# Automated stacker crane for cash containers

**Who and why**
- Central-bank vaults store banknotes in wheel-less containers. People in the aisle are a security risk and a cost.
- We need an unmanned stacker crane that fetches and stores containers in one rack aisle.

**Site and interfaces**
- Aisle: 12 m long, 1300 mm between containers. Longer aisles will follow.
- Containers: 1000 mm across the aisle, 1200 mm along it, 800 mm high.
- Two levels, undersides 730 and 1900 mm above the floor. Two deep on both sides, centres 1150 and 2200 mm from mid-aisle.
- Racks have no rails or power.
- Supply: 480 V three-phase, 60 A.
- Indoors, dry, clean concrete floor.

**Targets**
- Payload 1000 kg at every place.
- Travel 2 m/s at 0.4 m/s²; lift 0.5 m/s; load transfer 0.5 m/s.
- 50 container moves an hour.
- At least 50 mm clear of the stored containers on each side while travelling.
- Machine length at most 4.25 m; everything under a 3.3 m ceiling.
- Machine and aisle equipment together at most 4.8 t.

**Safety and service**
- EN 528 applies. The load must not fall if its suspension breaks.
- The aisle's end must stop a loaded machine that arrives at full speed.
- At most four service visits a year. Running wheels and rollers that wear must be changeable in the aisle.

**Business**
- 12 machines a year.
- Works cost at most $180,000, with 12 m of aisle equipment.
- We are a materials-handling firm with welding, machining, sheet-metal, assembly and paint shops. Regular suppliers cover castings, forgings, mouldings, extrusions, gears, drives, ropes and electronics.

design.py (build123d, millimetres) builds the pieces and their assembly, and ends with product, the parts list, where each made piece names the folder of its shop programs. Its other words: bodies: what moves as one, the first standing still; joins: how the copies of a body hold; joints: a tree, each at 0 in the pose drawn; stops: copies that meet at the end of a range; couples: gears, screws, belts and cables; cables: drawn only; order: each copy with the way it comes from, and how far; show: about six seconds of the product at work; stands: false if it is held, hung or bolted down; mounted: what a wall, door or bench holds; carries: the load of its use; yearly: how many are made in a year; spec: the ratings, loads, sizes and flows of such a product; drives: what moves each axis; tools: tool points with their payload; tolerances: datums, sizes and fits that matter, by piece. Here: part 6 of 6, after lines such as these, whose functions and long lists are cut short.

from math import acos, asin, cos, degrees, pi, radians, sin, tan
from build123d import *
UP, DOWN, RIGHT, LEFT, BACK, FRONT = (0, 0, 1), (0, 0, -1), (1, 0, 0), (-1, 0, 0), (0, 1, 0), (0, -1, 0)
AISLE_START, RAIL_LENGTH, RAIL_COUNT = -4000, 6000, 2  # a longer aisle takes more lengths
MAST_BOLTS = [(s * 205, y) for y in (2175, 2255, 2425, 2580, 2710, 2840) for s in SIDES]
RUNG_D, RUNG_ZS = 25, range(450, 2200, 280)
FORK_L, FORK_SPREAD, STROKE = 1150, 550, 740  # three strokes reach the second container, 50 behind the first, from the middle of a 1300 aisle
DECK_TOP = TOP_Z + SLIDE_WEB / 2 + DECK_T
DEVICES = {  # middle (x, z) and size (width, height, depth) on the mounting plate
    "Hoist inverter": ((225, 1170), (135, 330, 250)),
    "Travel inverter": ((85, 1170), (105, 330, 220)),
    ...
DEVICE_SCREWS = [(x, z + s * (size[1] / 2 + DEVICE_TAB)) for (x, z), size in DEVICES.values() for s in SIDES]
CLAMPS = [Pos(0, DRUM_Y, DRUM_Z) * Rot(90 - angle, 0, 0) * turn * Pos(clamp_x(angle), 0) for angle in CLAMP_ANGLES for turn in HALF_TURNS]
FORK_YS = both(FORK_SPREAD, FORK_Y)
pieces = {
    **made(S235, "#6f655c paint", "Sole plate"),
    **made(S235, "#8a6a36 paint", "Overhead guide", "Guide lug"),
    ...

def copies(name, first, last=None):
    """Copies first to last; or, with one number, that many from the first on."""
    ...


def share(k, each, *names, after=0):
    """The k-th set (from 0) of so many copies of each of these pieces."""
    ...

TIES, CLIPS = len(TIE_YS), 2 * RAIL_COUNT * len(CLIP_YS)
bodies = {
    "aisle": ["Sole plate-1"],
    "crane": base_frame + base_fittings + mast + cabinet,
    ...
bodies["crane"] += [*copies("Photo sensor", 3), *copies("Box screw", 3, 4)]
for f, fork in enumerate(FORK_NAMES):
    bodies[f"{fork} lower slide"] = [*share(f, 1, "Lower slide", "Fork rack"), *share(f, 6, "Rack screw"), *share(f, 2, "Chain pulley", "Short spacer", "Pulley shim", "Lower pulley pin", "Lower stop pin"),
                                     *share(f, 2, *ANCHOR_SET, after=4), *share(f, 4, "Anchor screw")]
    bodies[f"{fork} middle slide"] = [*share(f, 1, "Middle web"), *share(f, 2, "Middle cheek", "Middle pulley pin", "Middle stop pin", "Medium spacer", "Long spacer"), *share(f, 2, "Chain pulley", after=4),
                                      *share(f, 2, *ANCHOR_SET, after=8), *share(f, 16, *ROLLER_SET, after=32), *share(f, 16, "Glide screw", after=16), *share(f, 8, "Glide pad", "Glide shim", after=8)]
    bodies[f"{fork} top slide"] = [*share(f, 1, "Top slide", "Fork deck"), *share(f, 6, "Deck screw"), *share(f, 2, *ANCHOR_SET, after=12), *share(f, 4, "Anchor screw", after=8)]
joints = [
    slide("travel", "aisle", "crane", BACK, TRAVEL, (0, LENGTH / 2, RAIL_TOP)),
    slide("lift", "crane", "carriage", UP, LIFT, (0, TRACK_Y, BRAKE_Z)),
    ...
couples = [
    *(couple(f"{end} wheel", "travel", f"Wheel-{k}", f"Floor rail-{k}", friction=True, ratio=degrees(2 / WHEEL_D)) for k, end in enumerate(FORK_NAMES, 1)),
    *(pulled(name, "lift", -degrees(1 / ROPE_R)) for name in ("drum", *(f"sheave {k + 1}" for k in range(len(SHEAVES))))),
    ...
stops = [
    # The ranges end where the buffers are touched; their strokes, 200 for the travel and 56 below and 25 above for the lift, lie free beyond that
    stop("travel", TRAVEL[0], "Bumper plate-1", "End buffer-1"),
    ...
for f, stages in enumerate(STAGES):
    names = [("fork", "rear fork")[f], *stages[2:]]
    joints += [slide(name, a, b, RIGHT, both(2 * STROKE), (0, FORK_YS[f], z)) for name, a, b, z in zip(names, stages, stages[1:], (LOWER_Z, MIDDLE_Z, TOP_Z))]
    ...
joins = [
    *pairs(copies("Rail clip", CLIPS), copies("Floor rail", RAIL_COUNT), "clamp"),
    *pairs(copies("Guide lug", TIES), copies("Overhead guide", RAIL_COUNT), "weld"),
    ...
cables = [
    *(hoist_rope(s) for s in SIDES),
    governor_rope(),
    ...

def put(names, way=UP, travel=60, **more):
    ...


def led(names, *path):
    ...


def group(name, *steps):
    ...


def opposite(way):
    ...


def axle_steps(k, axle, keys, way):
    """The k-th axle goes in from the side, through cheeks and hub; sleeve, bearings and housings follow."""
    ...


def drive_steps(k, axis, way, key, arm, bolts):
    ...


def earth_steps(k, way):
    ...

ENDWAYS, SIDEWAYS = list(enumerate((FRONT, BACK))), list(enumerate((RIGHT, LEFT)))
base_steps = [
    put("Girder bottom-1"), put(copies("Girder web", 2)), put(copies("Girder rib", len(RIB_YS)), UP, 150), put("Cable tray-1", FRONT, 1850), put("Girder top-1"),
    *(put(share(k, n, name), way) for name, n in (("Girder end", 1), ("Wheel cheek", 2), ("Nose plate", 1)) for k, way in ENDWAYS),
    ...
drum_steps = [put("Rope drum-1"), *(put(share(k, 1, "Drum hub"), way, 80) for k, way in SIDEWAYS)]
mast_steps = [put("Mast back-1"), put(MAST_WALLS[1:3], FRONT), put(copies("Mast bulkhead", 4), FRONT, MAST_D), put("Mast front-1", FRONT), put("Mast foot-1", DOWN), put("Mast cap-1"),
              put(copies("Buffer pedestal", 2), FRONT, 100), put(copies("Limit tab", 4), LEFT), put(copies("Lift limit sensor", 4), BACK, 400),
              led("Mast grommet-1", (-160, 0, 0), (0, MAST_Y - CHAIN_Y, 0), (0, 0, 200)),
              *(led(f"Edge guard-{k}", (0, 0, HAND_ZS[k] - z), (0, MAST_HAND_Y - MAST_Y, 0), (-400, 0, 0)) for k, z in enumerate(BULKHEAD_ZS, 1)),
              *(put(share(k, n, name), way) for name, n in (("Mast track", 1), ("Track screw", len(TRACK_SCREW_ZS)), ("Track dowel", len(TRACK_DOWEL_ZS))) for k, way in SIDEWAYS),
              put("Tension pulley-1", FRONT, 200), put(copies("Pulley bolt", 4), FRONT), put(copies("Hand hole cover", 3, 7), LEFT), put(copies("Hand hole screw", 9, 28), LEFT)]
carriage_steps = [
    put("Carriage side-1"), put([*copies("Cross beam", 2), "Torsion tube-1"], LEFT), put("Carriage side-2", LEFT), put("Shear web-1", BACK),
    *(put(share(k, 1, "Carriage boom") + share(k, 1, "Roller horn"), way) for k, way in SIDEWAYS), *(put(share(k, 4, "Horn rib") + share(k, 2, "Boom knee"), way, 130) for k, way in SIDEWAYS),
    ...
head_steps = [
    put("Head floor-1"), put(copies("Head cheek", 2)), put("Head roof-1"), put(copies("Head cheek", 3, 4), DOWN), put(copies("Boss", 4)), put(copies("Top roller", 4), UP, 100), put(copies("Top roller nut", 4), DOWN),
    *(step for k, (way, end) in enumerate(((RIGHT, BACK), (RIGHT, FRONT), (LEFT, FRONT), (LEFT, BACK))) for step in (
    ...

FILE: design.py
cabinet_steps = [
    group("enclosure", put("Cabinet shell-1"), put(copies("Clinch nut", 18), BACK), put(copies("Plate spacer", 4) + copies("Clinch nut", 19, 20), FRONT, 460),
          group("cabinet floor", put("Cabinet floor-1"), put(copies("Clinch nut", 21, 22))), put("@cabinet floor", DOWN), put("Cabinet roof-1"), put(copies("Roof bar", 2)),
          *earth_steps(2, DOWN), put("Earth stud-1", DOWN), *earth_steps(1, UP), put("Earth nut-1"),
          put("Cable entry-1", BACK), put(copies("Entry screw", 2), BACK), put("Cable entry-2", DOWN), put(copies("Entry screw", 3, 4), DOWN)),
    *earth_steps(4, FRONT), put("Frame earth bolt-1", FRONT), put("@enclosure", UP, 200), put(copies("Cabinet bolt", 4)),
    *(led(share(k, 2, "Cabinet nut"), (0, 0, -20), Vector(way) * 200) for k, way in ENDWAYS),
    group("switchgear", put("Mounting plate-1"), put(copies("Standoff", 4), BACK), put(share(0, 1, "Brake board", *DEVICES), FRONT), put(copies("Device screw", len(DEVICE_SCREWS)) + copies("Board screw", 4), FRONT)),
    put("@switchgear", FRONT, 460), put(copies("Plate bolt", 4), FRONT),
    group("fascia", put("Fascia-1"), put("Fascia earth stud-1", BACK), *earth_steps(3, BACK), put("Earth nut-2", BACK),
          put(["Isolator-1", "Display-1", *share(0, 2, "Key switch", "Pilot lamp")], FRONT), put(copies("Panel nut", 6), BACK)),
    group("plinth", put("Plinth panel-1"), put(copies("Clinch nut", 23, 26), BACK), put(copies("Blanking plate", 2), FRONT), put(copies("Panel screw", 19, 22), FRONT),
          put(share(0, 1, "Stop button", "Service socket", "Filter fan", "Panel handle"), FRONT), put(copies("Fan screw", 4), FRONT),
          put(copies("Panel nut", 7, 8) + copies("Handle screw", 2) + copies("Fan nut", 4), BACK)),
    put(["@fascia", "Upper cover-1", "Cross band-1", "Lower cover-1", "@plinth"], FRONT, 100), put(copies("Panel screw", 18), FRONT),
]
# Leaf chains go in with their pulleys, ropes are reeved before the head's faces are screwed on for good, and cables are laid and tied last, with the hand holes open; the order can't name them
order = [
    *(put(sole) for sole in copies("Sole plate", RAIL_COUNT)), *(put(rail, UP, 120) for rail in copies("Floor rail", RAIL_COUNT)), put(copies("Rail clip", CLIPS), UP, 120),
    group("base", *base_steps, put(copies("Rail roller", 4), DOWN), put(copies("Roller nut", 4), UP, 300), put(copies("Wheel", 2), UP, 480),
          *axle_steps(0, "Idle axle", "Hub key-1", RIGHT), *axle_steps(1, "Drive axle", "Hub key-2", LEFT),
          put("Wheel lid-1", FRONT, 600), put("Wheel lid-2", BACK, 600), put(copies("Lid bolt", 8), UP, 400),
          group("drum", *drum_steps), put("@drum", UP, 300), *axle_steps(2, "Drum shaft", copies("Hub key", 3, 4), RIGHT),
          put(["Housing cap-1", "Housing cap-3"], RIGHT), put(["Housing cap-2", "Housing cap-4"], LEFT)),
    put("@base", UP, 200),
    *(step for k, way in ENDWAYS for step in (
        put(f"Rail hook-{3 * k + 1}", RIGHT), put(f"Rail hook-{k + 2}", LEFT), put(share(k, 1, "Rail scraper"), way), put(share(k, 4, "Hook bolt") + share(k, 2, "Scraper bolt"), way),
        group(f"bumper {k + 1}", put(share(k, 1, "Bumper beam")), put(share(k, 1, "Bumper plate"), way), put(share(k, 1, "Bumper flange"), opposite(way))),
        put(f"@bumper {k + 1}", way), put(share(k, 3, "Bumper bolt"), way))),
    led("Grommet-1", (0, 20, 0), (300, 0, 0)), put("Laser plate-1", FRONT), put(["Distance laser-1", "Laser plate bolt-1"], FRONT), put(copies("Optic screw", 2), FRONT),
    led("Braking resistor-1", (0, 0, 10), (0, -400, 0)), put(copies("Resistor screw", 2), UP, 400),
    put("Aisle end switch-1", LEFT, 250), put(copies("Switch screw", 2), FRONT, 20), put(copies("Photo sensor", 3), BACK, 22), put("Warning lamp-1", FRONT), put("Panel nut-9", BACK),
    put("Distance laser-2"), put(copies("Optic screw", 3, 4)), put(copies("Hand hole cover", 2)), put(copies("Hand hole screw", 8)),
    *drive_steps(0, "Travel", LEFT, "Reducer key-1", "Torque arm-1", copies("Reducer bolt", 4)),
    *drive_steps(1, "Hoist", RIGHT, "Hoist key-1", "Hoist arm-1", copies("Hoist bolt", 8)),
    put(copies("Mast dowel", 2)), group("mast", *mast_steps), put("@mast", UP, 1300), put(copies("Mast bolt", len(MAST_BOLTS))),
    group("carriage", *carriage_steps), put("@carriage", UP, 2400),
    group("trough", put("Chain trough-1"), put("Cable chain-1", FRONT, 320), put(copies("Trough bolt", 5, 6), BACK)), put("@trough", UP, 2100), put(copies("Trough bolt", 4), RIGHT, 20),
    group("head", *head_steps), put("@head", UP, 200), put(copies("Head bolt", 6), UP, 360),
    {"put": ["Right rope coil-1", "Left rope coil-1"], "in_place": "wound"},
    *(put(share(k, 2, name), CLAMPS[2 * k].z_axis.direction, 30) for k in (0, 1) for name in ("Rope clamp", "Clamp bolt")),
    group("ladder", put("Ladder stile-1"), put(copies("Ladder rung", len(RUNG_ZS)), BACK), put("Ladder stile-2", BACK),
          *(led(share(k, 2, "Ladder bracket"), Vector(way) * 20) for k, way in ENDWAYS), put("Beacon post-1", BACK), put("Beacon-1")),
    put("Junction box-2", LEFT), put(copies("Box screw", 3, 4), LEFT), put("@ladder", LEFT, 300), put(copies("Ladder bolt", 4), LEFT, 30),
    put("Cable entry-3", BACK, 30), put(copies("Entry screw", 5, 6), BACK, 30),
    *cabinet_steps,
    group("overhead", *(put(guide, BACK) for guide in copies("Overhead guide", RAIL_COUNT)), put(copies("Guide lug", TIES)), put(copies("Rack tie", TIES)),
          put(copies("Lug bolt", 2 * TIES), DOWN), put(["Conductor bar-1", "Current collector-1"], DOWN), put(copies("Hanger bolt", TIES))),
    put("@overhead", UP, 200),
    *(step for k, way in ENDWAYS for step in (
        group(f"end stop {k + 1}", put(share(k, 1, "Stand foot")), put(share(k, 1, "Stand plate")), put(share(k, 1, "Stand gusset"), way),
              put(share(k, 1, "End buffer"), opposite(way)), put(share(k, 4, "Buffer bolt"), opposite(way))),
        put(f"@end stop {k + 1}"))),
    put("Aisle reflector-1", BACK), put(copies("Reflector bolt", 2), BACK), put(copies("Limit marker", 2)),
]

PAYLOAD_KG = 1000
product = {
    "name": "Single-mast stacker crane robot for a banknote vault",
    "yearly": 12,
    "pieces": pieces,
    "bodies": bodies,
    "joins": joins,
    "joints": joints,
    "couples": couples,
    "stops": stops,
    "cables": cables,
    "order": order,
    "drives": [
        # The travel's ramp of 0.4 m/s2 asks 2 kN and its brake 2.3 kN, which the driven wheel passes to the rail at a friction of 0.14
        {"joint": "travel", "by": ["Travel gearmotor-1", "Travel output-1"], "rated": 2600, "peak": 4700, "speed": 2000, "brake": True},
        {"joint": "lift", "by": ["Hoist gearmotor-1", "Hoist output-1"], "rated": 26000, "peak": 39000, "speed": 500, "brake": True},
        {"joint": "fork", "by": ["Fork gearmotor-1", "Fork output-1"], "rated": 8000, "peak": 10000, "speed": 167, "brake": True},  # the decks go three times as far and as fast
    ],
    "tools": [{"on": f"Fork deck-{k}", "at": [0, y, DECK_TOP], "payload_kg": PAYLOAD_KG / 2} for k, y in enumerate(FORK_YS, 1)],  # the two decks share one container, and each is given half of it
    "carries": [{"on": copies("Fork deck", 2), "newtons": 9.81 * PAYLOAD_KG}],
    "show": [
        {"move": {"travel": 1800, "lift": 1230}, "seconds": 1.4},
        {"move": {"fork": STROKE}, "seconds": 0.9},
        {"move": {"lift": 1325}, "seconds": 0.3},
        {"move": {"fork": 0}, "seconds": 0.9},
        {"move": {"travel": -1300, "lift": 120}, "seconds": 1.5},
        {"move": {"fork": -390}, "seconds": 0.6},
        {"move": {"lift": 50}, "seconds": 0.3},
        {"move": {"fork": 0}, "seconds": 0.6},
        {"move": {"travel": 0, "lift": 0}, "seconds": 0.7},
    ],
    "tolerances": {"together": [["Mast track", "Mast right"], ["Mast track", "Mast left"], ["Mast foot", "Mast pad"], ["Fork sole", "Fork seat"], ["Trip lever", "Trip shaft"]]},
    "stands": False,
    # The racks, the aisle's fence with its interlocked gates, and the data link's partner belong to the vault and are left out
    "mounted": [*copies("Sole plate", RAIL_COUNT), *copies("Rack tie", TIES), *share(0, 2, "Stand foot", "Limit marker")],
    "spec": {"grams": 3800000, "volts": 480, "watts": 22000},  # the mass is an estimate: 2900 kg of crane and 900 kg of rail, guide and buffers
}
